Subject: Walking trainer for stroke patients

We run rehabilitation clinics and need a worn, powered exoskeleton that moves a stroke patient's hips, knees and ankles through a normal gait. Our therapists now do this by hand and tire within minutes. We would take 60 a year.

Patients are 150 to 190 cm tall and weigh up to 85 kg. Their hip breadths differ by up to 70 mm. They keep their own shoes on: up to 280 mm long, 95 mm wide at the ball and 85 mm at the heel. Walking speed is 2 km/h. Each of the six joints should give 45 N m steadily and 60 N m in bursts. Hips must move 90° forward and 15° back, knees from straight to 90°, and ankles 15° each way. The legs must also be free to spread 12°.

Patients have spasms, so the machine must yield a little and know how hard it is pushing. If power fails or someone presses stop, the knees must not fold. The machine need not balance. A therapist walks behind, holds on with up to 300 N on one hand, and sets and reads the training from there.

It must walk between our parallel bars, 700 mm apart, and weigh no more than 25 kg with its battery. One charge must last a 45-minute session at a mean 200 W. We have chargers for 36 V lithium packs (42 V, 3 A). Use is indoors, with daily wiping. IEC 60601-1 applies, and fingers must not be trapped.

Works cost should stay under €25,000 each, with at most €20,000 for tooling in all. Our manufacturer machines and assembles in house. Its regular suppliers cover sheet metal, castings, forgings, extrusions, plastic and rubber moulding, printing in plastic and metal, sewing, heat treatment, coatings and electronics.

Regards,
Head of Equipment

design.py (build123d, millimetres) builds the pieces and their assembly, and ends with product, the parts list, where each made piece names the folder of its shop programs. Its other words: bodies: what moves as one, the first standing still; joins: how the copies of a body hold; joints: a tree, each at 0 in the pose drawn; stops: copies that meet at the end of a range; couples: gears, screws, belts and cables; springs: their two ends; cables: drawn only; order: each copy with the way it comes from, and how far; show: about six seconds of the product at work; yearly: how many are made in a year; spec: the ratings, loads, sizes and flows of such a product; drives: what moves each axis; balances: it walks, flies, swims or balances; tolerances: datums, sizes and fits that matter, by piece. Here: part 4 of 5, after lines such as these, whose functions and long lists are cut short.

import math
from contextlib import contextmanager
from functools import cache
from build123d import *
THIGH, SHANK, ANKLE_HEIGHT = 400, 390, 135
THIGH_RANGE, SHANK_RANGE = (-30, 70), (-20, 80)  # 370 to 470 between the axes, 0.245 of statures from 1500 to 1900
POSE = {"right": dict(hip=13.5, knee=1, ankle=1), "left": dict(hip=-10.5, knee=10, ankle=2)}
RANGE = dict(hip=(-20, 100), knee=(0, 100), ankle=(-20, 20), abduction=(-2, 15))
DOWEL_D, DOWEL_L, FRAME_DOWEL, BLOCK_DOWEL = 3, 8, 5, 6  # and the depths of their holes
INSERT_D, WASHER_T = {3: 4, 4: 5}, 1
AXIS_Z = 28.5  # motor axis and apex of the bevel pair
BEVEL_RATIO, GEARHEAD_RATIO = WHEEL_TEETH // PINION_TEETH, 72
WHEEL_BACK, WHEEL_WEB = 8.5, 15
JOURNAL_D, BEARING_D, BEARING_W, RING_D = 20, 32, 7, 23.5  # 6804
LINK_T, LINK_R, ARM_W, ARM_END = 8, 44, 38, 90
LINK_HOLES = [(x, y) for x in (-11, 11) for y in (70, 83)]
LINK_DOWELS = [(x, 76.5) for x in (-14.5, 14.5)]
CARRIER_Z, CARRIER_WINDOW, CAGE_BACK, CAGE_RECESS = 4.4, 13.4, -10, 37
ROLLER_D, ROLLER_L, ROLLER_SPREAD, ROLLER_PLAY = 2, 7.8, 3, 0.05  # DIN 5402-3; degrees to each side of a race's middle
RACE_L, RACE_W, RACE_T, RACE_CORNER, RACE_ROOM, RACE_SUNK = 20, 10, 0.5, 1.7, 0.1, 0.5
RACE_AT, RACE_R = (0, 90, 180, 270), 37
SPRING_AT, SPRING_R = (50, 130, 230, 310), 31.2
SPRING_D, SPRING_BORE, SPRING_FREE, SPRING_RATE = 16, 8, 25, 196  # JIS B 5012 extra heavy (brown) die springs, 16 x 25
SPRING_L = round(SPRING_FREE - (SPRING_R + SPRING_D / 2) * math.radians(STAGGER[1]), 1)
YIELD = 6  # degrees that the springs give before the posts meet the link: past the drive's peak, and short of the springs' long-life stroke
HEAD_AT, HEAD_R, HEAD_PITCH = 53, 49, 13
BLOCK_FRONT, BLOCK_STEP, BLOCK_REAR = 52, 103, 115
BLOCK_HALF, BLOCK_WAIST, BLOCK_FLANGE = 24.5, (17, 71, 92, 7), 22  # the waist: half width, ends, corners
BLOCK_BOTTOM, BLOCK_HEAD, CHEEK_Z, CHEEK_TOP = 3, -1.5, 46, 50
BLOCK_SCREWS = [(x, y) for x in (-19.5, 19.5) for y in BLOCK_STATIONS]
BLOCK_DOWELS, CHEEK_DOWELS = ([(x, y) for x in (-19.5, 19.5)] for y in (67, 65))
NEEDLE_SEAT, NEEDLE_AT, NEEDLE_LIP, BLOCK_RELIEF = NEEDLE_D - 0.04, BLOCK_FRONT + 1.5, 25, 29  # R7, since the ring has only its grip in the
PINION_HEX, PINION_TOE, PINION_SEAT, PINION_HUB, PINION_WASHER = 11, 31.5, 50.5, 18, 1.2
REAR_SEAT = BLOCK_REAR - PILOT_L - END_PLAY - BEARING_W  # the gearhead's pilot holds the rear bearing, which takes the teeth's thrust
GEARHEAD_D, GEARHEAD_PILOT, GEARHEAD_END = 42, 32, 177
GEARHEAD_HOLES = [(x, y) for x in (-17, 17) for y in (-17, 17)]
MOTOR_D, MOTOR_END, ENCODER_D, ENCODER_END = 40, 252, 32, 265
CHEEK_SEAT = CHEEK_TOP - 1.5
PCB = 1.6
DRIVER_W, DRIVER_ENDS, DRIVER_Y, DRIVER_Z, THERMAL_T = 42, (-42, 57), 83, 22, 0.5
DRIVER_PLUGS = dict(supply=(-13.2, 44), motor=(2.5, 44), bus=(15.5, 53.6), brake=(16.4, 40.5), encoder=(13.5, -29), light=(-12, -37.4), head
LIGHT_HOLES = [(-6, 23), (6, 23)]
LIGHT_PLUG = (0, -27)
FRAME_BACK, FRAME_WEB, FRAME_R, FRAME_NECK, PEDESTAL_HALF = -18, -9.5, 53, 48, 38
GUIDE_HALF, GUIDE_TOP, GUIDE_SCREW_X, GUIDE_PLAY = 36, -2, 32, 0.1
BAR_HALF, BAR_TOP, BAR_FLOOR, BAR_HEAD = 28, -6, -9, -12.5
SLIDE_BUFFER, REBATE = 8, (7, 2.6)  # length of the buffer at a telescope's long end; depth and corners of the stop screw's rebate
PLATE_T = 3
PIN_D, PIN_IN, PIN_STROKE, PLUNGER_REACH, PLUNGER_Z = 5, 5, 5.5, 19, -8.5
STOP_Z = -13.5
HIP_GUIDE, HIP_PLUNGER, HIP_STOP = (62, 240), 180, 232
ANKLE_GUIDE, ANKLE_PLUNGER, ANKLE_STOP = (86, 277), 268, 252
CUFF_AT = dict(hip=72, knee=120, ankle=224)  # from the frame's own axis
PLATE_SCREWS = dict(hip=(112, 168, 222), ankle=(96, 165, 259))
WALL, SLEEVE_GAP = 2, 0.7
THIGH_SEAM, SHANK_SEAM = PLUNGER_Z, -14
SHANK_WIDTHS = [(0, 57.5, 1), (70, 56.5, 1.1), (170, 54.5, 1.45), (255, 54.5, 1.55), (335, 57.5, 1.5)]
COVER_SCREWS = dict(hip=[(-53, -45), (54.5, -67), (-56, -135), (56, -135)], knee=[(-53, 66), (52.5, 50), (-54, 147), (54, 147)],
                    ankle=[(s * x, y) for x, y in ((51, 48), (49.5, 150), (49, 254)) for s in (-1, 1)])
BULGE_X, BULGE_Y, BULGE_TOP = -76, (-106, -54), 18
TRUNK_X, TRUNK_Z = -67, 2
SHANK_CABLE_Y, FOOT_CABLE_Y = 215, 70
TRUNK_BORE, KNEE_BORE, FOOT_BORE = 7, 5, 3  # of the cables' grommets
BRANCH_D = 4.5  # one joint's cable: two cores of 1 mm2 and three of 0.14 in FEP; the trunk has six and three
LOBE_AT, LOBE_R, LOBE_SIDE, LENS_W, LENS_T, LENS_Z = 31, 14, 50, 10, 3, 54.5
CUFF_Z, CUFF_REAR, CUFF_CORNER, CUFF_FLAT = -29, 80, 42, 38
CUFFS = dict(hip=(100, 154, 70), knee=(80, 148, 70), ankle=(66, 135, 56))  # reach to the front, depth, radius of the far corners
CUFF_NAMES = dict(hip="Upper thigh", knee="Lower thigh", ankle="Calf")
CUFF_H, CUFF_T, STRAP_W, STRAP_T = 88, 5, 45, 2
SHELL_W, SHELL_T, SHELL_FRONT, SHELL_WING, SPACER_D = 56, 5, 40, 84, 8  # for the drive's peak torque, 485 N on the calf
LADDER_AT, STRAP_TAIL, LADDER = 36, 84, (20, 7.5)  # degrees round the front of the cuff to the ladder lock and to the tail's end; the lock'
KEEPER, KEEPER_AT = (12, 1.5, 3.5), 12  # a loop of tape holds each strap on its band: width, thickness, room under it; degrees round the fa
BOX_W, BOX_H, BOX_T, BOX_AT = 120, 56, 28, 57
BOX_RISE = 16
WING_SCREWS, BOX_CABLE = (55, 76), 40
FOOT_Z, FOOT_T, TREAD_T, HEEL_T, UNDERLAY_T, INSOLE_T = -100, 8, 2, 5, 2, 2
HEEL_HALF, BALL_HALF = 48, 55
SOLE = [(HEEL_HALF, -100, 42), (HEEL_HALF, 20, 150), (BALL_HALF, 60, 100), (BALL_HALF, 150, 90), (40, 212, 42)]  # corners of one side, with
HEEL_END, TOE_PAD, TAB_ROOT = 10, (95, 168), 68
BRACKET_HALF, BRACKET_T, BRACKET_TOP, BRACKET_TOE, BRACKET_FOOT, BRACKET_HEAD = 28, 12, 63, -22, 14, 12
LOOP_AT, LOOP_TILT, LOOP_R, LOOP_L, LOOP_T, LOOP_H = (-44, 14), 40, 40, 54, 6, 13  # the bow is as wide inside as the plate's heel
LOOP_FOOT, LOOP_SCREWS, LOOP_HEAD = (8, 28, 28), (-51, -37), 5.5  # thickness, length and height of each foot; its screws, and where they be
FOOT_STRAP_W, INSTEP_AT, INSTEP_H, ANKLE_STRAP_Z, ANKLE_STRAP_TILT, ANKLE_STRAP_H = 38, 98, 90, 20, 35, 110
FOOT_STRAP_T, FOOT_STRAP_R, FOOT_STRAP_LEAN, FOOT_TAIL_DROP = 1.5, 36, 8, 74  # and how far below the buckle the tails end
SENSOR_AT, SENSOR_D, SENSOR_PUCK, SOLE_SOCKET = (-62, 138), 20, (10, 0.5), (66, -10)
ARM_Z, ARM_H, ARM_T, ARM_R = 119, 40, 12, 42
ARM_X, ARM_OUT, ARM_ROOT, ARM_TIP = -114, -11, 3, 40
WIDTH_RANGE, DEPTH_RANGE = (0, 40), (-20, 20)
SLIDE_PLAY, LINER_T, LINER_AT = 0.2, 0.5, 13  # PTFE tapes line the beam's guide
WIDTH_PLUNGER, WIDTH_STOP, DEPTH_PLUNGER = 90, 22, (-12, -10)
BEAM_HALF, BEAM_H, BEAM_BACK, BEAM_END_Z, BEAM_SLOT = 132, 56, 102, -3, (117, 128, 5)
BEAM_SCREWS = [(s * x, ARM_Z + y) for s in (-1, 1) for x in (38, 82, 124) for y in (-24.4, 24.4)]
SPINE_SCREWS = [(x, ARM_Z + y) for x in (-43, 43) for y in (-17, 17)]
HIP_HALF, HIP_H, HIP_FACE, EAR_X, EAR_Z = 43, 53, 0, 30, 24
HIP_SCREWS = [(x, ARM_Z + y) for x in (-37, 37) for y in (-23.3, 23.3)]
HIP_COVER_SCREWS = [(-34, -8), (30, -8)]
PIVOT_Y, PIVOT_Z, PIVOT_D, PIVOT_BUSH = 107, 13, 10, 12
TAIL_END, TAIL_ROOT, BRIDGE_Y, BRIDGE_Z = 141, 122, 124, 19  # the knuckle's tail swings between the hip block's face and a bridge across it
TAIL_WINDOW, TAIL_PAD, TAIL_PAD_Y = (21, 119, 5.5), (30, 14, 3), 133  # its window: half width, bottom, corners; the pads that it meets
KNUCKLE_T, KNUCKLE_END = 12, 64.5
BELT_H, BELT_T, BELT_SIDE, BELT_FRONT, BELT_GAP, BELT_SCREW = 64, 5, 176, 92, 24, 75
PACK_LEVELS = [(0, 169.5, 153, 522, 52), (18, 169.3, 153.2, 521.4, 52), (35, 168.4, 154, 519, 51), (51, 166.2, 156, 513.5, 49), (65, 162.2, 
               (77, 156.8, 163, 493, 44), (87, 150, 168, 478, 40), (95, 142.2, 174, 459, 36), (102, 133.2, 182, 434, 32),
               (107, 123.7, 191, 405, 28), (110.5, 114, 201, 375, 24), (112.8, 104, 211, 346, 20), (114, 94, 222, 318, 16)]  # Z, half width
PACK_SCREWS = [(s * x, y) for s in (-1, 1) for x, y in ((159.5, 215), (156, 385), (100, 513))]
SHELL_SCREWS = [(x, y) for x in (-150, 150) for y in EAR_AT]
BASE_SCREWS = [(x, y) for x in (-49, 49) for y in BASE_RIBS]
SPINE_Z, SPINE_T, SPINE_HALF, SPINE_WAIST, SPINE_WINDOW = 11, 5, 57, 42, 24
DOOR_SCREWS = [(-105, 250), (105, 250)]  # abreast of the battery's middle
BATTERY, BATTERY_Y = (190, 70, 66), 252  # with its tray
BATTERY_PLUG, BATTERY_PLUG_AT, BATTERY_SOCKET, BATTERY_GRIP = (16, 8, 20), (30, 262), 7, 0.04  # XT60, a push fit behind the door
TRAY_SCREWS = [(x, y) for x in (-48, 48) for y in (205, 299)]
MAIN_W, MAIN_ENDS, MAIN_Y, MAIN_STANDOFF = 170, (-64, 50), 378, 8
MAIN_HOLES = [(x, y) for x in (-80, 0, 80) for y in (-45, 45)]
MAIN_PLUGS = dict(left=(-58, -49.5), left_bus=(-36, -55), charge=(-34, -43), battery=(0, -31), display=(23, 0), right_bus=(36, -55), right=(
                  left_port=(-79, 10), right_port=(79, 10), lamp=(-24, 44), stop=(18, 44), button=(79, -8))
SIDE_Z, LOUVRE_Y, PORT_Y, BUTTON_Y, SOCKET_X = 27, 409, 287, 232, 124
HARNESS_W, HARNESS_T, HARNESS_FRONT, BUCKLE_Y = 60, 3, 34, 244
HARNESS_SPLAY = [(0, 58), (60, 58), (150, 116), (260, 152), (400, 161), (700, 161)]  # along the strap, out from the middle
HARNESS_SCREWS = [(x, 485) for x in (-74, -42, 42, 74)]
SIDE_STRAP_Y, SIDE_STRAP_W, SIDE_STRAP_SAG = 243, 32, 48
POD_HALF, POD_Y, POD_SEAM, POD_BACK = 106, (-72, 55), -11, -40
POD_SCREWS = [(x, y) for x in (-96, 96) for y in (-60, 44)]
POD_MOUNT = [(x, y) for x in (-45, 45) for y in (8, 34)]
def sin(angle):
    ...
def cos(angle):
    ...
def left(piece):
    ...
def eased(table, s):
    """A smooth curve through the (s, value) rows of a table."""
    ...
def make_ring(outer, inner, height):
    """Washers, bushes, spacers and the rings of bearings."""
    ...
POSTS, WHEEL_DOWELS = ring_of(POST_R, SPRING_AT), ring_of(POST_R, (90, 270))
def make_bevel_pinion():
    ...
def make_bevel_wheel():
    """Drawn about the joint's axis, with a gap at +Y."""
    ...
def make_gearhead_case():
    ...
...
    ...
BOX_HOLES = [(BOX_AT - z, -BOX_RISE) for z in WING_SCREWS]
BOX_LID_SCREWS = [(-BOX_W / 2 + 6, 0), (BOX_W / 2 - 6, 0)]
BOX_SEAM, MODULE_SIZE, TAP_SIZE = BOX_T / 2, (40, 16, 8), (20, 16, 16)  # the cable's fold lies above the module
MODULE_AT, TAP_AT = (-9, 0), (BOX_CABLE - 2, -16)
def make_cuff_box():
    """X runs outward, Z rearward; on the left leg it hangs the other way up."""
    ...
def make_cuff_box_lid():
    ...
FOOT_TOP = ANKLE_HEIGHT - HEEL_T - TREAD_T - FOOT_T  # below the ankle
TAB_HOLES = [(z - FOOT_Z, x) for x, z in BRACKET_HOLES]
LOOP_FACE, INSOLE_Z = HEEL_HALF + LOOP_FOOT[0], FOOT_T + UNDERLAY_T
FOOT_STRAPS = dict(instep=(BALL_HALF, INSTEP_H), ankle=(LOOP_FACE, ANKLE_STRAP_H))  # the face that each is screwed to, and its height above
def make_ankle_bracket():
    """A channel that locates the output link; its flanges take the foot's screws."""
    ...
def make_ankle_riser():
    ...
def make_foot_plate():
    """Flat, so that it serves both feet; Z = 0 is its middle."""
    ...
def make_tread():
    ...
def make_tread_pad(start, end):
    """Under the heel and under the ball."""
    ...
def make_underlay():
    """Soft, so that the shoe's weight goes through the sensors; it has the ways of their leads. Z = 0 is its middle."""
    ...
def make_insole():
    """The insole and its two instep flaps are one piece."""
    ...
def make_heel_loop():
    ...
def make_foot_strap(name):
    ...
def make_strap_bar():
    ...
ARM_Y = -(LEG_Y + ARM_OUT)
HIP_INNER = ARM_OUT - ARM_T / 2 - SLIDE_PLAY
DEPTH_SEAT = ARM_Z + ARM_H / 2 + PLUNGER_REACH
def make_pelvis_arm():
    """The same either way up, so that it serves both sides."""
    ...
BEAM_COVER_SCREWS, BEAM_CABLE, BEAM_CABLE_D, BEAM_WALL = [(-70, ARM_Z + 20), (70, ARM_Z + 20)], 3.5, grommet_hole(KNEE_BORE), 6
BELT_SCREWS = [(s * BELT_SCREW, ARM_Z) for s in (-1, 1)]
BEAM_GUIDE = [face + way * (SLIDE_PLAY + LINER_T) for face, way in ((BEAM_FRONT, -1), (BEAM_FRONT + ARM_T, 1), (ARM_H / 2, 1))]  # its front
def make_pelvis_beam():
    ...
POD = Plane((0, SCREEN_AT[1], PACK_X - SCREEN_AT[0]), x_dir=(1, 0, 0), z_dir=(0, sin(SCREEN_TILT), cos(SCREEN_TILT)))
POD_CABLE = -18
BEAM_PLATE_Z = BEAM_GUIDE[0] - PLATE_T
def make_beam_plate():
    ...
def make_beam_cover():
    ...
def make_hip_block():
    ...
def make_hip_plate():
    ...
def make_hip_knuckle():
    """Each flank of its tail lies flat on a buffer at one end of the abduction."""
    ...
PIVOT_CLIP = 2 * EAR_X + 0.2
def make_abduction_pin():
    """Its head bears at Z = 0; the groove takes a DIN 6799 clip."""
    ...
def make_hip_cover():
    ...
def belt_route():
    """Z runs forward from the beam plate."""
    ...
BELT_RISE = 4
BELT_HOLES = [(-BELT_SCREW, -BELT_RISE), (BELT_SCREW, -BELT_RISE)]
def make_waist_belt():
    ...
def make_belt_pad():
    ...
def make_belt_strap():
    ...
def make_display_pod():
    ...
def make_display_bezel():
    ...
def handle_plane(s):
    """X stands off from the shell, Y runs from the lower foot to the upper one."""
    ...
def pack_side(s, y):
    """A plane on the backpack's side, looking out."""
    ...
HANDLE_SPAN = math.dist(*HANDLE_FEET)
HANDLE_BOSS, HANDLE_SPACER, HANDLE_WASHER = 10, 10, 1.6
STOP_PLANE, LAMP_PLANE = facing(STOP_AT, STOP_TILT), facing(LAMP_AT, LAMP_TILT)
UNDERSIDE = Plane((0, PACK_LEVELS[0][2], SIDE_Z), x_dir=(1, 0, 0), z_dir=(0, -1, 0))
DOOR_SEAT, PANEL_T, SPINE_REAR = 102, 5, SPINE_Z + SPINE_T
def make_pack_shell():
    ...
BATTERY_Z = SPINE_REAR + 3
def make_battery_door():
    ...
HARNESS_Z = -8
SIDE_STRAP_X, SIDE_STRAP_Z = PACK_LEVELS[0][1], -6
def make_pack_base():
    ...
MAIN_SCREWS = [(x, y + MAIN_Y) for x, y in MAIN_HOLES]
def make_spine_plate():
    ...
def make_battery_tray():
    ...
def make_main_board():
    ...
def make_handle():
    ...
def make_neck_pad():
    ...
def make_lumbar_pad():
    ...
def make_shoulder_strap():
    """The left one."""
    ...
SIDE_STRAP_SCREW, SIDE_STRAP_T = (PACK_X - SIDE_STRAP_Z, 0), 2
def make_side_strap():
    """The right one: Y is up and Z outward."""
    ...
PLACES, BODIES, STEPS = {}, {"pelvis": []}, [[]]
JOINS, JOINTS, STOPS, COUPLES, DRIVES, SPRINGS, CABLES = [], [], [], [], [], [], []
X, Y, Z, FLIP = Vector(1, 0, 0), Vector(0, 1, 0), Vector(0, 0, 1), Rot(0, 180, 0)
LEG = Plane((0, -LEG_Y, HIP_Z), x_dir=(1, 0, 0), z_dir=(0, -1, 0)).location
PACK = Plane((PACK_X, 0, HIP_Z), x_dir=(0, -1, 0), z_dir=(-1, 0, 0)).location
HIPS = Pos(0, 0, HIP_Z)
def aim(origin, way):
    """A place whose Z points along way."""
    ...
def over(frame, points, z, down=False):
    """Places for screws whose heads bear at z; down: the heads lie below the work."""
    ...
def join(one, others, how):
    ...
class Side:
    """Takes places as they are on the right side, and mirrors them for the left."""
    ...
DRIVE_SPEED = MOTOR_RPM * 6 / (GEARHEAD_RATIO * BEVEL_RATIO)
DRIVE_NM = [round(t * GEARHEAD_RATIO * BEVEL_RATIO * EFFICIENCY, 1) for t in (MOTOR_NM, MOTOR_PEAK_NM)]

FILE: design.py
def fit_drive(f, joint, link, housed, arm):
    """One series elastic drive on its frame. link: the frame's place; housed, arm: the bodies of the frame and of the output link."""
    wheel, pinion, rotor, hand = f"{joint} wheel", f"{joint} pinion", f"{joint} rotor", DRIVE_HAND[joint]
    flexion = POSE[f.name][joint]
    drive, angle = link * Rot(0, 0, DRIVE_TURN[joint]), arm_angle(joint, flexion)
    out, axis = link * Rot(0, 0, angle), drive * ALONG_MOTOR.location
    spun = axis * Rot(0, 0, BEVEL_RATIO * (angle - DRIVE_TURN[joint]))
    pads = lambda z: [out * Rot(0, 0, a) * Pos(0, RACE_R, z) for a in RACE_AT]
    rollers = lambda z: [out * Rot(0, 0, a) * Pos(0, RACE_R, z) for a in ROLLER_AT]
    braked = joint == "knee"

    frame = f.put(f.handed(f"{joint} frame"), housed, link)
    rings = f.unit([("Joint bearing outer ring", housed), ("Joint bearing inner ring", wheel)], link * Pos(0, 0, FRAME_WEB - BEARING_W))
    join(frame, rings[0], "press")
    join(frame, f.puts("Stop buffer", housed, over(link, buffer_points(joint), BLOCK_BOTTOM), Z, 10), "press")

    with f.group(f"{joint} sprung wheel", link, Z, 40):
        cage = f.put("Spring cage", wheel, out)
        join(cage, f.put("Cage scale tape", wheel, out * Pos(0, 0, (CAGE_BACK - CARRIER_Z) / 2)), "glue")
        join(cage, f.puts("Needle race", wheel, pads(-RACE_FLOOR), Z, 20), "glue")
        f.put("Needle cage", wheel, out * Pos(0, 0, -NEEDLE_CAGE_Z), Z, 20)
        f.puts("Needle roller", wheel, rollers(RACE_T + ROLLER_D / 2 - RACE_FLOOR), Z, 20)
        with f.group(f"{joint} output", link, Z, 20):
            output = f.put("Output link", arm, out)
            join(output, f.put("Link bush", arm, out * Pos(0, 0, -LINK_T / 2)), "press")
            join(output, f.put("Scale tape", arm, out), "glue")
            join(output, f.puts("Needle race", arm, pads(-LINK_FLOOR - RACE_T), -Z, 10) + f.puts("Needle race", arm, pads(LINK_FLOOR), Z, 10), "glue")
            join(output, f.put("Shutter", arm, out, -Z, 15), "glue")
        seats = [out * Rot(0, 0, a) * Pos(-SPRING_L / 2, SPRING_R) * Rot(0, 90, 0) for a in spring_angles(0.5)]
        for copy, place in zip(f.puts("Series spring", wheel, seats, -X, 25), seats):
            SPRINGS.append({"copy": copy, "from": [f.named(wheel), f.point(place)], "to": [f.named(arm), f.point(place, (0, 0, SPRING_L))], "window": True})
        f.put("Needle cage", wheel, out * Pos(0, 0, NEEDLE_CAGE_Z), Z, 10)
        f.puts("Needle roller", wheel, rollers(RACE_FLOOR - RACE_T - ROLLER_D / 2), Z, 10)
        with f.group(f"{joint} spring cover", link, Z, 20):
            cover = f.put("Spring cover", wheel, out)
            join(cover, f.puts("Needle race", wheel, pads(RACE_FLOOR - RACE_T), -Z, 10), "glue")
            join(cover, f.puts("Dowel 4x8", wheel, over(out, WHEEL_DOWELS, CARRIER_Z), Z, 10), "press")
        with f.group(f"{joint} wheel on its shaft", link, Z, 35):
            shaft = f.put("Joint shaft", wheel, out)
            gear = f.put("Bevel wheel", wheel, out, -Z, 40)
        f.puts("Cap screw M5x20, thread lock", wheel, over(out, POSTS, WHEEL_WEB))
        f.put("Laminated shim", wheel, out * Pos(0, 0, FRAME_WEB), -Z, 12)
        f.put("Laminated shim", wheel, out * Pos(0, 0, SHAFT_SHOULDER), Z, 12)
    join(shaft, [gear, rings[1]], "press")
    head = link * Rot(0, 0, head_turn(joint))
    f.put("Read head", housed, head)
    f.puts("Cap screw M3x12, nylon patch", housed, over(head, HEAD_HOLES, FRAME_WEB + 5))  # liquid lock would craze the head's case
    join(frame, f.puts("Dowel 3x8", housed, over(drive, BLOCK_DOWELS, BLOCK_BOTTOM - DOWEL_L / 2)), "press")

    with f.group(f"{joint} gearmotor", link, Z, 45):
        block = f.put("Pinion block", housed, drive)
        needles = f.unit([("Needle bearing outer ring", housed), ("Needle bearing inner ring", pinion)], axis * Pos(0, 0, NEEDLE_AT), Z, 70)
        with f.group(f"{joint} pinion shaft", axis, Z, 90):
            spindle = f.put("Pinion shaft", pinion, spun)
            f.put("Laminated shim", pinion, spun * Pos(0, 0, PINION_COLLAR), Z, 12)
            races = f.unit([("Pinion bearing outer ring", housed), ("Pinion bearing inner ring", pinion)], axis * Pos(0, 0, REAR_SEAT), Z, 12)
        teeth = f.put("Bevel pinion", pinion, spun, -Z, 25)
        f.put("Large washer M5", pinion, spun * Pos(0, 0, PINION_TOE) * FLIP, Z, 5)
        f.put("Button screw M5x12, thread lock", pinion, spun * Pos(0, 0, PINION_TOE - PINION_WASHER) * FLIP, Z, 15)
        motor = axis * Rot(0, 0, -90 * hand)
        unit = [("Gearhead", housed, axis), ("Gearhead output", pinion, spun), ("Motor stator", housed, motor), ("Motor rotor", rotor, axis), ("Motor encoder", housed, axis)]
        if braked:
            unit = [(f"Knee {name.lower()}", body, place) for name, body, place in (*unit, ("Motor brake", housed, axis))]
        parts = [f.lay(*q) for q in unit]
        f.step(parts, axis, Z, 30)
        f.puts("Cap screw M3x12, thread lock", housed, over(axis, GEARHEAD_HOLES, BLOCK_REAR + 5), Z, 15)
        join(block, f.puts("Dowel 3x8", housed, over(drive, CHEEK_DOWELS, CHEEK_Z - DOWEL_L / 2)) + needles[:1], "press")
        join(spindle, [teeth, needles[1], races[1]], "press")
    f.puts("Cap screw M4x12, thread lock", housed, over(drive, BLOCK_SCREWS, BLOCK_HEAD, down=True))

    with f.group(f"{joint} cheek", link, Z, 15):
        cheek = f.put("Cheek", housed, drive)
        rings = f.unit([("Joint bearing outer ring", housed), ("Joint bearing inner ring", wheel)], drive * Pos(0, 0, CHEEK_SEAT - BEARING_W), -Z, 15)
    join(cheek, rings[0], "press")
    join(shaft, rings[1], "press")
    f.puts("Countersunk screw M4x12, thread lock", housed, over(drive, BLOCK_SCREWS, CHEEK_TOP))
    board = drive * Plane((hand * (BLOCK_HALF + THERMAL_T), DRIVER_Y, DRIVER_Z), x_dir=-hand * Z, z_dir=hand * X).location
    f.put("Thermal pad", housed, board * Pos(0, 0, -THERMAL_T), Z, 10)
    f.put("Joint driver board", housed, board, Z, 10)
    f.puts("Button screw M3x6, thread lock", housed, over(board, DRIVER_HOLES, PCB), Z, 10)
    if joint != "knee":
        f.put("Light board", housed, drive * Pos(0, 0, CHEEK_TOP), Z, 10)
        f.puts("Button screw M2.5x5", housed, over(drive, LIGHT_HOLES, CHEEK_TOP + PCB), Z, 10)

    # The springs lie between wheel and link; the controller turns the wheel against the frame.
    low, high = RANGE[joint]
    sense, chain = (-1 if joint == "knee" else 1), ((arm, wheel), (wheel, housed)) if joint == "hip" else ((wheel, arm), (housed, wheel))
    # A spring's whole travel is free only away from the floor and from the joint's own buffer.
    bent = {"after": f.foot_up} if joint == "ankle" else {"after": {f.named(joint): YIELD}} if flexion - low < YIELD else {}
    springy = lambda: f.joint(f"{joint} springs", "hinge", *chain[0], link, sense * Z, True, range=[-YIELD, YIELD], **bent)
    driven = lambda: f.joint(joint, "hinge", *chain[1], link, sense * Z, True, range=[low - flexion, high - flexion])
    for make in (springy, driven) if joint == "hip" else (driven, springy):
        make()
    f.stops(f"{joint} springs", (-YIELD, YIELD), [output, cage])
    f.joint(pinion, "hinge", housed, pinion, axis * Pos(0, 0, (BLOCK_FRONT + REAR_SEAT) / 2), Z, True)
    f.joint(rotor, "hinge", housed, rotor, axis * Pos(0, 0, (GEARHEAD_END + MOTOR_END) / 2), Z, True)
    COUPLES.append({"follows": f.named(pinion), "drive": f.named(joint), "ratio": BEVEL_RATIO * (1 if joint == "ankle" else -1), "between": [teeth, gear]})
    COUPLES.append({"follows": f.named(rotor), "drive": f.named(pinion), "ratio": GEARHEAD_RATIO, "between": [parts[3], parts[1]], "unit": True})
    DRIVES.append({"joint": f.named(joint), "by": parts[2:4], "rated": DRIVE_NM[0], "peak": DRIVE_NM[1], "speed": round(DRIVE_SPEED), "brake": braked})

    at = lambda x, y, z, *way: (housed, drive, (hand * x, y, z), *[Vector(hand * v.X, v.Y, v.Z) for v in way])
    level = {name: DRIVER_Z - hand * f.s * across for name, (across, _) in DRIVER_PLUGS.items()}
    face, end = BLOCK_HALF + THERMAL_T + PCB, DRIVER_Y + DRIVER_ENDS[1]
    plug = lambda name: at(face + 5, DRIVER_Y + DRIVER_PLUGS[name][1], level[name], X)
    z, outlet = level["encoder"], lambda x: at(x, GEARHEAD_END + 1, AXIS_Z + math.copysign(5, z - DRIVER_Z), Y)
    f.cable(BRANCH_D, at(24, GEARHEAD_END + 1, AXIS_Z, -Y), at(face + 3, end, level["motor"], -Y))
    f.cable(2, at(face + 6, end, level["supply"], Y), at(face + 9.5, end + 9, DRIVER_Z, Z * (level["bus"] - DRIVER_Z)), at(face + 2, end, level["bus"], -Y))
    f.cable(2.5, plug("encoder"), at(face + 14, 64, z), at(face + 7.5, end - 17, (z + DRIVER_Z) / 2), at(face + 6, end + 18, (z + AXIS_Z) / 2), outlet(22.5))
    if braked:
        f.cable(2, plug("brake"), at(face + 9, end - 6, (3 * level["brake"] + DRIVER_Z) / 4), at(face + 5, end + 16, (3 * z + AXIS_Z) / 4), outlet(25.5))
    f.cable(2, plug("head"), at(42, 39, 18), at(HEAD_R * sin(HEAD_AT), HEAD_R * cos(HEAD_AT), 3, -Z))
    if joint != "knee":
        f.cable(2, plug("light"), at(45, 42, (level["light"] + 26) / 2 + 4), at(38, 12, 32), at(18, -24, 33), at(*LIGHT_PLUG, CHEEK_TOP - 5, Z))
    return dict(frame=frame, output=output, bus=at(face + 3, end, level["supply"], -Y), sole=plug("sole"))


def fit_covers(f, joint, name, body, link, seam, extra=lambda liner: None):
    """The black liner is screwed to the frame, and the white cover to the liner."""
    liner = f.put(f.handed(f"{name} liner"), body, link, -Z, 40)
    f.puts("Button screw M4x8, thread lock", body, over(link, disc_screws(joint), FRAME_BACK - 2.5, down=True))
    extra(liner)
    cover = f.put(f.handed(f"{name} cover"), body, link, Z, 80)
    f.puts("Tapping screw 2.9x13", body, over(link, COVER_SCREWS[joint], seam - 3, down=True))
    if joint != "knee":
        join(cover, f.put("Light lens", body, link * Rot(0, 0, DRIVE_TURN[joint]) * Pos(0, 0, LENS_Z), Z, 10), "glue")


def clamp_webbing(f, body, screw, places):
    """A screw through a large washer at each place on the webbing."""
    f.puts("Large washer M4", body, places, Z, 8)
    f.puts(screw, body, [q * Pos(0, 0, WASHER_T) for q in places], Z, 15)


def fit_cuff(f, joint, body, link):
    cuff, name, front, (x, z, outside) = link * Pos(0, RUN[joint] * CUFF_AT[joint], CUFF_Z) * FLIP, CUFF_NAMES[joint], CUFFS[joint][0], far_corner(joint)
    over_end = Rot(0, 0, 90 - 90 * f.s)  # the left leg takes the same pieces the other way up
    box = cuff * Plane((WING_FACE + STRAP_T, BOX_RISE, BOX_AT), x_dir=-Z, z_dir=X).location
    f.puts(f"Cuff spacer {spacer_length(joint)}", body, over(cuff, CUFF_HOLES, -spacer_length(joint)), Z, 15)
    with f.group(f"{joint} cuff", cuff, Z, 20):
        shell = f.put("Cuff shell", body, cuff * over_end)
        strap = f.put(f"{name} strap", body, cuff * over_end, in_place="wound")
        clasp = cuff * Plane((-front, 0, clasp_level(joint)), x_dir=Z, z_dir=-X).location * over_end
        lock = cuff * Pos(x, 0, z) * Rot(0, LADDER_AT - 90, 0) * Pos(0, 0, outside)
        join(strap, [f.put(piece, body, place, along=strap) for piece, place in (("Cuff buckle", lock), ("Cuff clasp socket", clasp), ("Cuff clasp tongue", clasp))], "sew")
        if joint == "knee":
            case = f.put("Cuff box", body, box * over_end)
            f.puts("Button screw M4x10, thread lock", body, over(box, BOX_HOLES, 3))
        else:
            clamp_webbing(f, body, "Button screw M4x8, thread lock", over(box, BOX_HOLES, 0))
    f.puts("Button screw M4x25, thread lock", body, over(cuff, CUFF_HOLES, SHELL_T))
    if joint == "knee":
        join(case, [f.put(piece, body, box * Pos(*at, 3)) for piece, at in (("Sensor module", MODULE_AT), ("Cable tap", TAP_AT))], "glue")
        for s in (-1, 1):
            f.put(f"Grommet {KNEE_BORE}", body, box * Plane((BOX_CABLE, s * (BOX_H - WALL) / 2, BOX_SEAM), x_dir=Z, z_dir=s * Y).location, X, 10)
        f.put("Cuff box lid", body, box * over_end)
        f.puts("Tapping screw 2.9x9.5", body, over(box, BOX_LID_SCREWS, BOX_SEAM + 2.5))
    padding = f.put(f"{name} band", body, cuff * over_end, in_place="opened")
    join(shell, padding, "glue")
    corner = outside - STRAP_T
    join(padding, f.put("Strap keeper", body, cuff * Pos(CUFF_REAR - corner, 0, z) * Rot(0, KEEPER_AT, 0) * Pos(0, 0, corner) * Rot(0, 0, 90), Z, 8), "sew")
    return box


def fit_foot(f, foot):
    f.put("Ankle bracket", "foot", foot)
    f.puts("Cap screw M5x16, thread lock", "foot", over(foot, HANGING_HOLES, BRACKET_HEAD))
    f.put("Ankle riser", "foot", foot, -Y, 15)
    ground = foot * Plane((0, -FOOT_TOP - FOOT_T, FOOT_Z), x_dir=Z, z_dir=Y).location
    with f.group("footplate", ground, -Z, 40):
        plate = f.put("Foot plate", "foot", ground * Pos(0, 0, FOOT_T / 2), flat=True)
        tread = f.put("Tread", "foot", ground, -Z)
        join(tread, [plate, f.put("Heel pad", "foot", ground, -Z), f.put("Toe pad", "foot", ground, -Z)], "glue")
        underlay = f.put("Underlay", "foot", ground * Pos(0, 0, FOOT_T + UNDERLAY_T / 2), flat=True)
        sensors = f.puts("Sole sensor", "foot", over(ground, [(0, y) for y in SENSOR_AT], FOOT_T), Z, 10)
        join(plate, [underlay, *sensors, f.put("Sole socket", "foot", ground * Pos(*SOLE_SOCKET, FOOT_T), Z, 12)], "glue")
        join(underlay, f.put("Insole", "foot", ground * Pos(0, 0, INSOLE_Z), in_place="opened"), "glue")
        with f.group("heel loop", ground, Z, 40):
            loop = f.put("Heel loop", "foot", ground)
            join(loop, [f.put("Insert M4x6", "foot", ground * aim((s * LOOP_FACE, LOOP_AT[0], ANKLE_STRAP_Z), s * X), Z, 15) for s in (-1, 1)], "press")
        for s in (-1, 1):
            f.puts("Button screw M4x12, thread lock", "foot", [ground * aim((s * (HEEL_HALF + LOOP_HEAD), y, FOOT_T / 2), s * X) for y in LOOP_SCREWS], Z, 15)
        for name, place in (("instep", ground * Pos(0, INSTEP_AT, FOOT_T / 2)), ("ankle", ground * Pos(0, LOOP_AT[0], ANKLE_STRAP_Z) * Rot(-ANKLE_STRAP_TILT, 0, 0))):
            (face, top), halves, t = FOOT_STRAPS[name], (place, place * Rot(0, 0, 180)), FOOT_STRAP_T
            seats = [half * Plane((face, 0, 0), x_dir=f.s * Z, z_dir=X).location for half in halves]
            straps = [f.put(f"{name.capitalize()} strap", "foot", half * Rot(0, 0, 90 - 90 * f.s), in_place="wound") for half in halves]
            join(f.put("Foot buckle", "foot", place * Pos(0, 0, top - t / 2), along=straps[0]), straps, "sew")
            for q in seats:
                f.step([f.lay("Strap bar", "foot", q * Pos(0, 0, t))], place, Y if name == "instep" else -Y, FOOT_STRAP_W + 5)
                clamp_webbing(f, "foot", "Button screw M4x12, thread lock", [q * Pos(0, 0, 4 * t)])
    f.puts("Button screw M5x45, thread lock", "foot", over(ground, TAB_HOLES, 0, down=True), Z, 50)
    return ground


def fit_leg(f):
    pose = POSE[f.name]
    thigh = LEG * Rot(0, 0, pose["hip"])
    knee = thigh * Pos(0, -THIGH)
    calf = knee * Rot(0, 0, -pose["knee"])
    ankle = calf * Pos(0, -SHANK)
    foot = ankle * Rot(0, 0, pose["ankle"])
    boss = BAR_HALF + PLUNGER_REACH

    def close_guide(joint, name, body, link, plunger, stop, on, moves, travel, bar):
        middle = (REBATE[0] / 2 - BAR_HALF + 0.1, RUN[joint] * (stop - travel[1] - 2 - SLIDE_BUFFER / 2), FRAME_BACK + REBATE[0] / 2 + 0.1)
        buffer = f.put("Slide buffer", moves if joint == "hip" else on, link * Pos(middle), -Z, 15)
        join(bar, buffer, "glue")
        screw = f.put("Cap screw M4x12, thread lock", body, link * aim((-GUIDE_HALF, RUN[joint] * stop, STOP_Z), -X), Z, 20)
        f.put(f"{name.capitalize()} guide plate", body, link, -Z)
        f.puts("Countersunk screw M3x8, thread lock", body, over(link, pairs(joint, *PLATE_SCREWS[joint]), FRAME_BACK - PLATE_T, down=True))
        place = link * aim((boss, RUN[joint] * plunger, PLUNGER_Z), X)
        f.telescope(f"{name} length", on, moves, link * Pos(0, RUN[joint] * plunger, STOP_Z), -Y, travel, place, body, bar, [screw, bar], f.foot_up, buffer)

    def thigh_cable_parts(liner):
        join(liner, f.put("Bus junction", "thigh", thigh * Pos(TRUNK_X + 1.5, sum(BULGE_Y) / 2, THIGH_SEAM), -X, 15), "glue")
        for (y, bore), way in zip(BULGE_ENDS, (Y, -Y)):
            f.put(f"Grommet {bore}", "thigh", thigh * Plane((TRUNK_X, y, TRUNK_Z), x_dir=Z, z_dir=way).location, Z, 10)

    def shank_cable_parts(liner):
        for y, bore in SHANK_GROMMETS:
            f.put(f"Grommet {bore}", "shank", ankle * aim((WALL / 2 - eased([w[:2] for w in SHANK_WIDTHS], y), y, SHANK_SEAM), -X), Z, 10)

    with f.group("leg", LEG, -Y, 60):
        upper = fit_drive(f, "hip", thigh, "thigh", "hip link")
        join(upper["output"], f.puts("Dowel 4x8", "hip link", over(LEG, LINK_DOWELS, (LINK_T - DOWEL_L) / 2), Z, 10), "press")
        with f.group("knuckle", LEG, Z, 20):
            knuckle = f.put("Hip knuckle", "hip link", LEG)
            for s in (-1, 1):
                join(knuckle, f.put("Pivot bush", "hip link", LEG * aim((s * (ARM_W / 2 - 10), PIVOT_Y, PIVOT_Z), s * X), Z, 15), "press")
        f.puts("Cap screw M5x20, thread lock", "hip link", over(LEG, LINK_HOLES, LINK_T / 2 + KNUCKLE_T))
        with f.group("knee drive", thigh, -Y, 200):
            lower = fit_drive(f, "knee", knee, "lower thigh", "upper shank")
        close_guide("hip", "thigh", "thigh", thigh, HIP_PLUNGER, HIP_STOP, "thigh", "lower thigh", THIGH_RANGE, lower["frame"])
        bar = f.put(f.handed("shank bar"), "upper shank", calf, -Z)
        f.puts("Cap screw M5x16, thread lock", "upper shank", over(calf, HANGING_HOLES, BAR_HEAD, down=True))
        with f.group("ankle drive", ankle, -Y, 200):
            last = fit_drive(f, "ankle", ankle, "shank", "foot")
        close_guide("ankle", "shank", "shank", ankle, ANKLE_PLUNGER, ANKLE_STOP, "upper shank", "shank", SHANK_RANGE, bar)

        fit_covers(f, "knee", "lower thigh", "lower thigh", knee, THIGH_SEAM)
        fit_covers(f, "hip", "upper thigh", "thigh", thigh, THIGH_SEAM, thigh_cable_parts)
        fit_covers(f, "ankle", "shank", "shank", ankle, SHANK_SEAM, shank_cable_parts)
        fit_cuff(f, "hip", "thigh", thigh)
        box = fit_cuff(f, "knee", "lower thigh", knee)
        fit_cuff(f, "ankle", "shank", ankle)
        ground = fit_foot(f, foot)

    on = lambda body, frame: lambda *q: (body, frame, q[:3], *q[3:])
    up, low, shin, sole_, pack, case = on("thigh", thigh), on("lower thigh", knee), on("shank", ankle), on("foot", ground), on("pelvis", PACK), on("lower thigh", box)
    top, bottom = BULGE_Y[1] - 4, BULGE_Y[0] + 4
    f.cable(TRUNK_BORE, pack(SOCKET_X, PACK_LEVELS[0][2] - 41, SIDE_Z, -Y), pack(140, 44, 20), pack(156, -22, 18), pack(168, -56, 46), pack(178, -30, 76), pack(190, 12, 48), pack(198, 16, -14),
            up(TRUNK_X - 4, -20, TRUNK_Z), up(TRUNK_X, top + 12, TRUNK_Z, -Y), up(TRUNK_X, top, TRUNK_Z, -Y))
    level = upper["bus"][2][2]  # the hip's branch passes under its driver's plug, and turns up to it
    f.cable(BRANCH_D, up(TRUNK_X + 7.5, -90, -1, X - Y), up(-51, -115, level / 2 - 17), up(-49, -150, level - 30, -Y), up(-51, -165, level - 14, Z), up(-49, -150, level + 1, Y), upper["bus"])
    # Folds under the thigh's motors, in the cuff box and in the shank pay out as the telescopes are drawn
    f.cable(BRANCH_D, up(TRUNK_X + 7.5, -76, -4, X - Y), up(-43, -108, -4), up(-43, -165, 1), up(-27, -194, 2), up(-3, -179, 2), up(4, -142, 2), up(24, -128, 2), up(43, -148, 2), up(44, -190, 5),
            low(50, 189, 6), low(49, 162, lower["bus"][2][2] - 5), lower["bus"])
    (x, y), z = TAP_AT, BOX_SEAM
    f.cable(BRANCH_D, up(TRUNK_X, bottom, TRUNK_Z, -Y), up(TRUNK_X, bottom - 14, TRUNK_Z, -Y), up(-78, -170, -10), case(BOX_CABLE, BOX_H / 2 + 12, z, -Y), case(BOX_CABLE, 26, z, -Y),
            case(BOX_CABLE - 14, 12, z, -X), case(-31, 13, z, -X), case(-46, -2, z, -Y), case(-31, y - 1, z, X), case(x - TAP_SIZE[0] / 2, y, z, X))
    f.cable(2.5, case(x - TAP_SIZE[0] / 2, y + 5, 7, -X), case(MODULE_AT[0] + MODULE_SIZE[0] / 2, MODULE_AT[1] - 5, 7, -X))
    f.cable(BRANCH_D, case(BOX_CABLE, y - TAP_SIZE[1] / 2, z, -Y), case(BOX_CABLE, -BOX_H / 2 - 10, z, -Y), low(-104, -5, -36), shin(-92, 285, -20), shin(-78, 224, SHANK_SEAM),
            shin(-55, SHANK_CABLE_Y, SHANK_SEAM, X), shin(-42, 221, -11), shin(-42, 261, 1), shin(-36, 271, 21), shin(-35, 261, 38), shin(-38, 215, 32), shin(-35, 178, last["bus"][2][2] + 2), last["bus"])
    f.cable(3, last["sole"], shin(-42, 51, last["sole"][2][2] * 0.8), shin(-44, 67, -10), shin(-55.5, FOOT_CABLE_Y, SHANK_SEAM, -X), shin(-98, 52, -18), sole_(74, -128, 62),
            sole_(SOLE_SOCKET[0] + 4, -98, FOOT_T + 8), sole_(SOLE_SOCKET[0], SOLE_SOCKET[1] - 9, FOOT_T + 5, Y))
    (x, y), z = SOLE_SOCKET, FOOT_T + UNDERLAY_T / 2
    for s, sensor in zip((-1, 1), SENSOR_AT):
        for side, lane in ((-0.8, 0.8), (0.8, 2.4)):
            f.cable(1.2, sole_(side, sensor - s * SENSOR_D / 2, z, -s * Y), sole_(side, y + s * (lane + 5), z, -s * Y), sole_(side + 5, y + s * lane, z, X), sole_(x - 7, y + s * lane, z, X))
    return knuckle


def fit_pelvis(mid, sides):
    beam = mid.put("Pelvis beam", "pelvis", PACK)
    level, arms, (front, floor, groove), lanes = HIPS * Pos(0, 0, ARM_Z), [], BEAM_GUIDE, [(0, ARM_Z + s * LINER_AT) for s in (-1, 1)]
    join(beam, mid.puts("Slide tape", "pelvis", over(PACK, lanes, floor, down=True), Z, 15), "glue")
    edges = [PACK * Plane((0, ARM_Z + s * groove, (front + floor) / 2), x_dir=X, z_dir=-s * Y).location for s in (-1, 1)]
    join(beam, mid.step([mid.lay("Slide tape", "pelvis", q) for q in edges], PACK, -Z, 15), "glue")
    mid.put("Long grommet 5", "pelvis", PACK * aim((0, ARM_Z - (BEAM_H - BEAM_WALL) / 2, BEAM_CABLE), -Y), Z, 15)
    for f in sides:
        arm = f.put("Pelvis arm", "pelvis arm", level, X, 30, flat=True)
        width = f.put("Cap screw M3x10, thread lock", "pelvis arm", level * aim((ARM_X + ARM_T / 2, -WIDTH_STOP, 0), X), Z, 15)
        depth = f.put("Cap screw M3x10, thread lock", "pelvis arm", level * aim((0, ARM_Y + ARM_T / 2, 0), Y), Z, 15)
        arms.append((arm, width, depth))

    pod = PACK * POD.location
    with mid.group("display", PACK, -Z, 260):
        plate = mid.put("Beam plate", "pelvis", PACK)
        join(plate, mid.puts("Standoff M4x8", "pelvis", over(PACK, BELT_SCREWS, BEAM_PLATE_Z + PLATE_T, down=True), -Z, 15), "press")
        join(plate, mid.puts("Slide tape", "pelvis", over(PACK, lanes, front), Z, 10), "glue")
        mid.put("Display pod", "pelvis", pod)
        mid.puts("Tapping screw 2.9x13", "pelvis", over(pod, POD_MOUNT, POD_BACK - PLATE_T, down=True))
        with mid.group("screen", pod, Z, 20):
            join(mid.put("Display bezel", "pelvis", pod), mid.put("Touch display", "pelvis", pod, -Z, 20), "glue")
        mid.puts("Tapping screw 2.9x9.5", "pelvis", over(pod, POD_SCREWS, POD_SEAM - 3, down=True), Z, 40)
    mid.puts("Countersunk screw M3x8, thread lock", "pelvis", over(PACK, BEAM_SCREWS, BEAM_PLATE_Z, down=True))
    mid.put("Spine plate", "pelvis", PACK)
    mid.puts("Countersunk screw M5x16, thread lock", "pelvis", over(PACK, SPINE_SCREWS, SPINE_REAR))
    mid.put("Beam cover", "pelvis", PACK, Z, 50)
    mid.puts("Cap screw M3x12, thread lock", "pelvis", over(PACK, BEAM_COVER_SCREWS, SPINE_Z + 6))

    for f, (arm, width, depth) in zip(sides, arms):
        f.telescope("hip width", "pelvis", "pelvis arm", level * Pos(ARM_X, -60), -Y, WIDTH_RANGE, PACK * Pos(WIDTH_PLUNGER, ARM_Z, SPINE_Z), "pelvis", arm, [width, plate])
        with f.group("hip block", LEG, Z, 30):
            block = f.put(f.handed("hip block"), "hip block", LEG)
            buffers = f.puts("Abduction buffer", "hip block", [LEG * Pos(0, TAIL_PAD_Y, z) for z in (BRIDGE_Z - TAIL_PAD[2], HIP_FACE)], Y, 35)
            join(block, buffers, "glue")
        lid = f.put("Hip plate", "hip block", LEG, -Z, 15)
        f.puts("Countersunk screw M3x8, thread lock", "hip block", over(LEG, HIP_SCREWS, HIP_INNER - PLATE_T, down=True))
        f.telescope("hip depth", "pelvis arm", "hip block", level * Pos(0, ARM_Y), X, DEPTH_RANGE, LEG * aim((DEPTH_PLUNGER[0], DEPTH_SEAT, DEPTH_PLUNGER[1]), Y), "hip block", arm, [depth, lid])
        pivot = LEG * Pos(0, PIVOT_Y, PIVOT_Z)
        # No drive: the wearer's leg swings it, between two buffers
        f.joint("abduction", "hinge", "hip block", "hip link", pivot, -X, True, range=list(RANGE["abduction"]), after=f.foot_up, holds_by="load")
        f.stops("abduction", RANGE["abduction"], [fit_leg(f), buffers[0]], buffers[1])
        pin = pivot * Plane((EAR_X, 0, 0), x_dir=Y, z_dir=-X).location
        f.put("Abduction pin", "hip block", pin, -Z, 70)
        f.put("Pin clip", "hip block", pin * Pos(0, 0, PIVOT_CLIP), -Y, 20)
        f.put(f.handed("hip cover"), "hip block", LEG, Z, 60)
        f.puts("Cap screw M3x12, thread lock", "hip block", [LEG * aim((x, ARM_Z + HIP_H / 2 + 6.5, z), Y) for x, z in HIP_COVER_SCREWS])

def fit_backpack(mid, sides):
    rear = SPINE_REAR
    with mid.group("base", PACK, -Z, 40):
        base = mid.put("Backpack base", "pelvis", PACK)
        join(base, mid.puts("Insert M4x6", "pelvis", over(PACK, HARNESS_SCREWS, HARNESS_Z), Z, 15), "press")
        join(base, [mid.put("Insert M4x6", "pelvis", PACK * aim((s * SIDE_STRAP_X, SIDE_STRAP_Y, SIDE_STRAP_Z), s * X), Z, 15) for s in (-1, 1)], "press")
    mid.puts("Button screw M4x10, thread lock", "pelvis", over(PACK, BASE_SCREWS, SPINE_Z - 5, down=True), Z, 40)
    straps = [mid.put(f.handed("shoulder strap"), "pelvis", HIPS, in_place="threaded") for f in sides]
    clamp_webbing(mid, "pelvis", "Button screw M4x10, thread lock", over(PACK, HARNESS_SCREWS, HARNESS_Z + HARNESS_T))
    mid.put("Battery tray", "pelvis", PACK, Z, 20)
    mid.puts("Button screw M4x10, thread lock", "pelvis", over(PACK, TRAY_SCREWS, rear + 5))
    mid.puts("Board spacer", "pelvis", over(PACK, MAIN_SCREWS, rear), Z, 15)
    board = PACK * Pos(0, MAIN_Y, rear + MAIN_STANDOFF)
    mid.put("Main board", "pelvis", board, Z, 15)
    mid.puts("Button screw M3x6, thread lock", "pelvis", over(board, MAIN_HOLES, PCB), Z, 15)

    with mid.group("shell", PACK, Z, 110):
        shell = mid.put("Backpack shell", "pelvis", PACK)
        join(shell, mid.puts("Insert M3x5", "pelvis", over(PACK, DOOR_SCREWS, DOOR_SEAT), Z, 15), "press")
        join(shell, mid.puts("Insert M4x8", "pelvis", over(PACK, SHELL_SCREWS, rear, down=True), Z, 15), "press")
        for s in (-1, 1):
            handle = PACK * handle_plane(s).location
            mid.put("Handle", "pelvis", handle, X, 20)
            bosses = [handle * aim((-HANDLE_BOSS, y, 0), -X) for y in (0, HANDLE_SPAN)]
            mid.puts("Handle spacer", "pelvis", [q * Pos(0, 0, -HANDLE_BOSS) for q in bosses], Z, 15)
            mid.puts("Large washer M6", "pelvis", bosses, Z, 10)
            mid.puts("Cap screw M6x20, thread lock", "pelvis", [q * Pos(0, 0, HANDLE_WASHER) for q in bosses])
            join(shell, mid.put("Data port", "pelvis", PACK * pack_side(s, PORT_Y).location), "glue")
            button = PACK * pack_side(s, BUTTON_Y).location
            mid.put("Power button" if s > 0 else "Charge socket", "pelvis", button)
            mid.put("Panel nut M16", "pelvis", button * Pos(0, 0, -PANEL_T) * FLIP, Z, 22)
        sockets = PACK * UNDERSIDE.location, [(-SOCKET_X, 0), (SOCKET_X, 0)]
        mid.puts("Leg socket", "pelvis", over(*sockets, 0))
        mid.puts("Panel nut M16", "pelvis", over(*sockets, -PANEL_T, down=True), Z, 16)
        stop = PACK * STOP_PLANE.location
        switch, button = mid.unit([("Stop switch", "pelvis"), ("Stop button", "stop button")], stop, Z, 45)
        mid.put("Panel nut M16", "pelvis", stop * Pos(0, 0, -PANEL_T) * FLIP, Z, 29)
        join(shell, mid.put("Status lamp", "pelvis", PACK * LAMP_PLANE.location), "glue")
    mid.joint("emergency stop", "slide", "pelvis", "stop button", stop, -Z, range=[0, 4], holds_by=[button, switch])
    mid.puts("Button screw M4x12, thread lock", "pelvis", over(PACK, SHELL_SCREWS, SPINE_Z, down=True), Z, 45)
    mid.puts("Tapping screw 2.9x13", "pelvis", over(PACK, PACK_SCREWS, -3, down=True))
    battery, terminal = mid.put("Battery", "pelvis", PACK * Pos(0, BATTERY_Y, BATTERY_Z), Z, 110), (*BATTERY_PLUG_AT, BATTERY_Z + BATTERY[2])
    join(battery, mid.put("Battery plug", "pelvis", PACK * Pos(terminal), Z, 30), "press")
    mid.put("Battery door", "pelvis", PACK, Z, 40)
    mid.puts("Cap screw M3x10", "pelvis", over(PACK, DOOR_SCREWS, DOOR_SEAT + 5))
    mid.puts("Leg plug", "pelvis", over(*sockets, 3), Z, 15)
    join(base, [mid.put(name, "pelvis", PACK, -Z, 15) for name in ("Neck pad", "Lumbar pad")], "glue")

    for f, strap in zip(sides, straps):
        side = HIPS * Plane((0, -SIDE_STRAP_X - 1, SIDE_STRAP_Y), x_dir=X, z_dir=-Y).location
        buckle = HIPS * Plane((HARNESS_FRONT + HARNESS_T / 2, -HARNESS_SPLAY[-1][1], BUCKLE_Y + 12), x_dir=Z, z_dir=X).location
        join(strap, [f.put(f.handed("side strap"), "pelvis", side, in_place="threaded"), f.put("Harness buckle", "pelvis", buckle, Z, 12)], "sew")
        clamp_webbing(f, "pelvis", "Button screw M4x10, thread lock", [side * Pos(*SIDE_STRAP_SCREW, SIDE_STRAP_T / 2)])
    belt = PACK * Pos(0, ARM_Z + BELT_RISE, BEAM_PLATE_Z) * FLIP
    padding = mid.put("Waist belt", "pelvis", belt, in_place="wound")
    clamp_webbing(mid, "pelvis", "Button screw M4x8, thread lock", over(belt, BELT_HOLES, BELT_T))
    join(padding, mid.put("Belt pad", "pelvis", belt * Pos(0, 0, BELT_T), Z, 10), "glue")
    front = belt * Pos(0, 0, belt_route()[0][1] + BELT_T / 2)
    for half, turn in (("socket", 180), ("tongue", 0)):
        strap = mid.put("Belt strap", "pelvis", front * Rot(0, 0, turn), in_place="wound")
        join(strap, [padding, mid.put(f"Belt buckle {half}", "pelvis", front, along=strap)], "sew")

    at = lambda *q: ("pelvis", PACK, q[:3], *q[3:])
    plug = lambda name, height=10: at(MAIN_PLUGS[name][0], MAIN_Y + MAIN_PLUGS[name][1], rear + MAIN_STANDOFF + PCB + height, -Z)
    inside = lambda plane, depth: ("pelvis", PACK * plane.location, (0, 0, -depth), -Z)
    # The battery's lead is plugged to the board before the shell goes on, and is long enough to be drawn out of the door
    x, y, z = terminal
    mid.cable(7, at(x, y + BATTERY_PLUG[1] / 2, z + 8, Y), at(x, y + 36, z + 7, Y), at(x + 10, 351, 92), at(x - 6, 387, 89), at(-3, 384, 82), at(-8, 354, 62), plug("battery", 16))
    # Every lead from the shell has a service loop above the board: all stay plugged in while the shell is lifted by 170
    for s, side in ((-1, "left"), (1, "right")):
        socket = lambda x: at(s * (SOCKET_X + x), PACK_LEVELS[0][2] + 18, SIDE_Z, Y)
        mid.cable(TRUNK_BORE, socket(2), at(s * 122, 260, 48), at(s * 115, 336, 70), at(s * 85, 354, 82), at(s * 59, 338, 70), plug(side, 14))
        mid.cable(3, socket(-4), at(s * 112, 260, 54), at(s * 102, 312, 84), at(s * 66, 318, 94), at(s * 42, 320, 74), plug(f"{side}_bus", 8))
        mid.cable(3, inside(pack_side(s, PORT_Y), 20), at(s * 133, 299, 30), at(s * 138, 380, 42), at(s * 128, 448, 50), at(s * 98, 458, 54), at(s * 82, 420, 58), plug(f"{side}_port", 6))
    mid.cable(3, inside(pack_side(1, BUTTON_Y), 24), at(128, 250, 41), at(138, 320, 60), at(130, 400, 62), at(106, 420, 68), at(86, 392, 68), plug("button", 6))
    mid.cable(4, inside(pack_side(-1, BUTTON_Y), 24), at(-125, 251, 38), at(-136, 320, 62), at(-112, 388, 74), at(-62, 392, 80), at(-38, 354, 72), plug("charge"))
    mid.cable(3, inside(STOP_PLANE, 32), at(14, 462, 42), at(56, 468, 48), at(78, 440, 70), at(66, 404, 82), at(36, 402, 74), at(19, 418, 56), plug("stop", 8))
    mid.cable(3, inside(LAMP_PLANE, 12), at(-12, 430, 74), at(-50, 404, 88), at(-84, 416, 82), at(-78, 452, 70), at(-52, 472, 56), at(-30, 452, 62), at(-24, 428, 54), plug("lamp", 6))
    mid.cable(4, ("pelvis", PACK * POD.location, (0, 35, -11), Y), ("pelvis", PACK * POD.location, (0, POD_Y[1], POD_CABLE)), at(0, ARM_Z - 20, BEAM_CABLE, Y), at(0, 170, BEAM_CABLE, Y), at(10, 286, BEAM_CABLE, Y),
              at(12, 304, rear + 4, Z), at(16, 310, 46), at(20, 336, 60), at(23, 366, 62), plug("display", 8))


MIDDLE, SIDES = Side(""), [Side("right"), Side("left")]
fit_pelvis(MIDDLE, SIDES)
fit_backpack(MIDDLE, SIDES)


def copies(piece, name):
    return [place * piece for place in PLACES[name]]


if __name__ == "__main__":
    assembly = Compound(children=[
        *copies(make_hip_frame(), "Right hip frame"),  # Right hip frame
        *copies(left(make_hip_frame()), "Left hip frame"),  # Left hip frame
        *copies(make_knee_frame(), "Right knee frame"),  # Right knee frame
        *copies(left(make_knee_frame()), "Left knee frame"),  # Left knee frame
        *copies(make_ankle_frame(), "Right ankle frame"),  # Right ankle frame
        *copies(left(make_ankle_frame()), "Left ankle frame"),  # Left ankle frame
        *copies(make_shank_bar(), "Right shank bar"),  # Right shank bar
        *copies(left(make_shank_bar()), "Left shank bar"),  # Left shank bar
        *copies(make_thigh_plate(), "Thigh guide plate"),  # Thigh guide plate
        *copies(make_shank_plate(), "Shank guide plate"),  # Shank guide plate
        *copies(make_output_link(), "Output link"),  # Output link
        *copies(make_spring_cage(), "Spring cage"),  # Spring cage
        *copies(make_spring_cover(), "Spring cover"),  # Spring cover
        *copies(make_race(), "Needle race"),  # Needle race
        *copies(make_needle_cage(), "Needle cage"),  # Needle cage
        *copies(make_needle_roller(), "Needle roller"),  # Needle roller
        *copies(make_shutter(), "Shutter"),  # Shutter
        *copies(make_ring(SPRING_D, SPRING_BORE, SPRING_L), "Series spring"),  # Series spring
        *copies(make_joint_shaft(), "Joint shaft"),  # Joint shaft
        *copies(make_pinion_shaft(), "Pinion shaft"),  # Pinion shaft
        *copies(make_pinion_block(), "Pinion block"),  # Pinion block
        *copies(make_cheek(), "Cheek"),  # Cheek
        *copies(make_driver_board(), "Joint driver board"),  # Joint driver board
        *copies(make_light_board(), "Light board"),  # Light board
        *copies(make_main_board(), "Main board"),  # Main board
        *copies(make_lens(), "Light lens"),  # Light lens
        *copies(make_upper_thigh_cover(), "Right upper thigh cover"),  # Right upper thigh cover
        *copies(left(make_upper_thigh_cover()), "Left upper thigh cover"),  # Left upper thigh cover
        *copies(make_upper_thigh_liner(), "Right upper thigh liner"),  # Right upper thigh liner
        *copies(left(make_upper_thigh_liner()), "Left upper thigh liner"),  # Left upper thigh liner
        *copies(make_lower_thigh_cover(), "Right lower thigh cover"),  # Right lower thigh cover
        *copies(left(make_lower_thigh_cover()), "Left lower thigh cover"),  # Left lower thigh cover
        *copies(make_lower_thigh_liner(), "Right lower thigh liner"),  # Right lower thigh liner
        *copies(left(make_lower_thigh_liner()), "Left lower thigh liner"),  # Left lower thigh liner
        *copies(make_shank_cover(), "Right shank cover"),  # Right shank cover
        *copies(left(make_shank_cover()), "Left shank cover"),  # Left shank cover
        *copies(make_shank_liner(), "Right shank liner"),  # Right shank liner
        *copies(left(make_shank_liner()), "Left shank liner"),  # Left shank liner
        *copies(make_cuff_shell(), "Cuff shell"),  # Cuff shell
        *copies(make_cuff_band("hip"), "Upper thigh band"),  # Upper thigh band
        *copies(make_cuff_band("knee"), "Lower thigh band"),  # Lower thigh band
        *copies(make_cuff_band("ankle"), "Calf band"),  # Calf band
        *copies(make_cuff_strap("hip"), "Upper thigh strap"),  # Upper thigh strap
        *copies(make_cuff_strap("knee"), "Lower thigh strap"),  # Lower thigh strap
        *copies(make_cuff_strap("ankle"), "Calf strap"),  # Calf strap
        *copies(make_cuff_box(), "Cuff box"),  # Cuff box
        *copies(make_cuff_box_lid(), "Cuff box lid"),  # Cuff box lid
        *copies(make_ankle_bracket(), "Ankle bracket"),  # Ankle bracket
        *copies(make_ankle_riser(), "Ankle riser"),  # Ankle riser
        *copies(make_foot_plate(), "Foot plate"),  # Foot plate
        *copies(make_tread(), "Tread"),  # Tread
        *copies(make_tread_pad(SOLE[0][1], HEEL_END), "Heel pad"),  # Heel pad
        *copies(make_tread_pad(*TOE_PAD), "Toe pad"),  # Toe pad
        *copies(make_underlay(), "Underlay"),  # Underlay
        *copies(make_insole(), "Insole"),  # Insole
        *copies(make_heel_loop(), "Heel loop"),  # Heel loop
        *copies(make_foot_strap("instep"), "Instep strap"),  # Instep strap
        *copies(make_foot_strap("ankle"), "Ankle strap"),  # Ankle strap
        *copies(make_strap_bar(), "Strap bar"),  # Strap bar
        *copies(make_pelvis_beam(), "Pelvis beam"),  # Pelvis beam
        *copies(make_pelvis_arm(), "Pelvis arm"),  # Pelvis arm
        *copies(make_beam_plate(), "Beam plate"),  # Beam plate
        *copies(make_beam_cover(), "Beam cover"),  # Beam cover
        *copies(make_hip_block(), "Right hip block"),  # Right hip block
        *copies(left(make_hip_block()), "Left hip block"),  # Left hip block
        *copies(make_hip_plate(), "Hip plate"),  # Hip plate
        *copies(make_hip_knuckle(), "Hip knuckle"),  # Hip knuckle
        *copies(make_abduction_pin(), "Abduction pin"),  # Abduction pin
        *copies(make_hip_cover(), "Right hip cover"),  # Right hip cover
        *copies(left(make_hip_cover()), "Left hip cover"),  # Left hip cover
        *copies(make_waist_belt(), "Waist belt"),  # Waist belt
        *copies(make_belt_pad(), "Belt pad"),  # Belt pad
        *copies(make_belt_strap(), "Belt strap"),  # Belt strap
        *copies(make_strap_keeper(), "Strap keeper"),  # Strap keeper
        *copies(make_display_pod(), "Display pod"),  # Display pod
        *copies(make_display_bezel(), "Display bezel"),  # Display bezel
        *copies(make_spine_plate(), "Spine plate"),  # Spine plate
        *copies(make_pack_shell(), "Backpack shell"),  # Backpack shell
        *copies(make_pack_base(), "Backpack base"),  # Backpack base
        *copies(make_battery_door(), "Battery door"),  # Battery door
        *copies(make_battery_tray(), "Battery tray"),  # Battery tray
        *copies(make_handle(), "Handle"),  # Handle
        *copies(make_neck_pad(), "Neck pad"),  # Neck pad
        *copies(make_lumbar_pad(), "Lumbar pad"),  # Lumbar pad
        *copies(make_shoulder_strap(), "Left shoulder strap"),  # Left shoulder strap
        *copies(mirror(make_shoulder_strap(), Plane.XZ), "Right shoulder strap"),  # Right shoulder strap
        *copies(make_side_strap(), "Right side strap"),  # Right side strap
        *copies(left(make_side_strap()), "Left side strap"),  # Left side strap
        *copies(make_gearhead_case(), "Gearhead"),  # Gearhead
        *copies(make_gearhead_output(), "Gearhead output"),  # Gearhead output
        *copies(make_motor_stator(), "Motor stator"),  # Motor stator
        *copies(make_motor_rotor(), "Motor rotor"),  # Motor rotor
        *copies(make_motor_encoder(), "Motor encoder"),  # Motor encoder
        *copies(make_gearhead_case(), "Knee gearhead"),  # Knee gearhead
        *copies(make_gearhead_output(), "Knee gearhead output"),  # Knee gearhead output
        *copies(make_motor_stator(), "Knee motor stator"),  # Knee motor stator
        *copies(make_motor_rotor(), "Knee motor rotor"),  # Knee motor rotor
        *copies(make_motor_encoder(), "Knee motor encoder"),  # Knee motor encoder
        *copies(make_motor_brake(), "Knee motor brake"),  # Knee motor brake
        *copies(make_bevel_wheel(), "Bevel wheel"),  # Bevel wheel
        *copies(make_bevel_pinion(), "Bevel pinion"),  # Bevel pinion
        *copies(make_ring(BEARING_D, 24.3, BEARING_W), "Joint bearing outer ring"),  # Joint bearing outer ring
        *copies(make_ring(23.8, JOURNAL_D, BEARING_W), "Joint bearing inner ring"),  # Joint bearing inner ring
        *copies(make_ring(BEARING_D, 24.3, BEARING_W), "Pinion bearing outer ring"),  # Pinion bearing outer ring
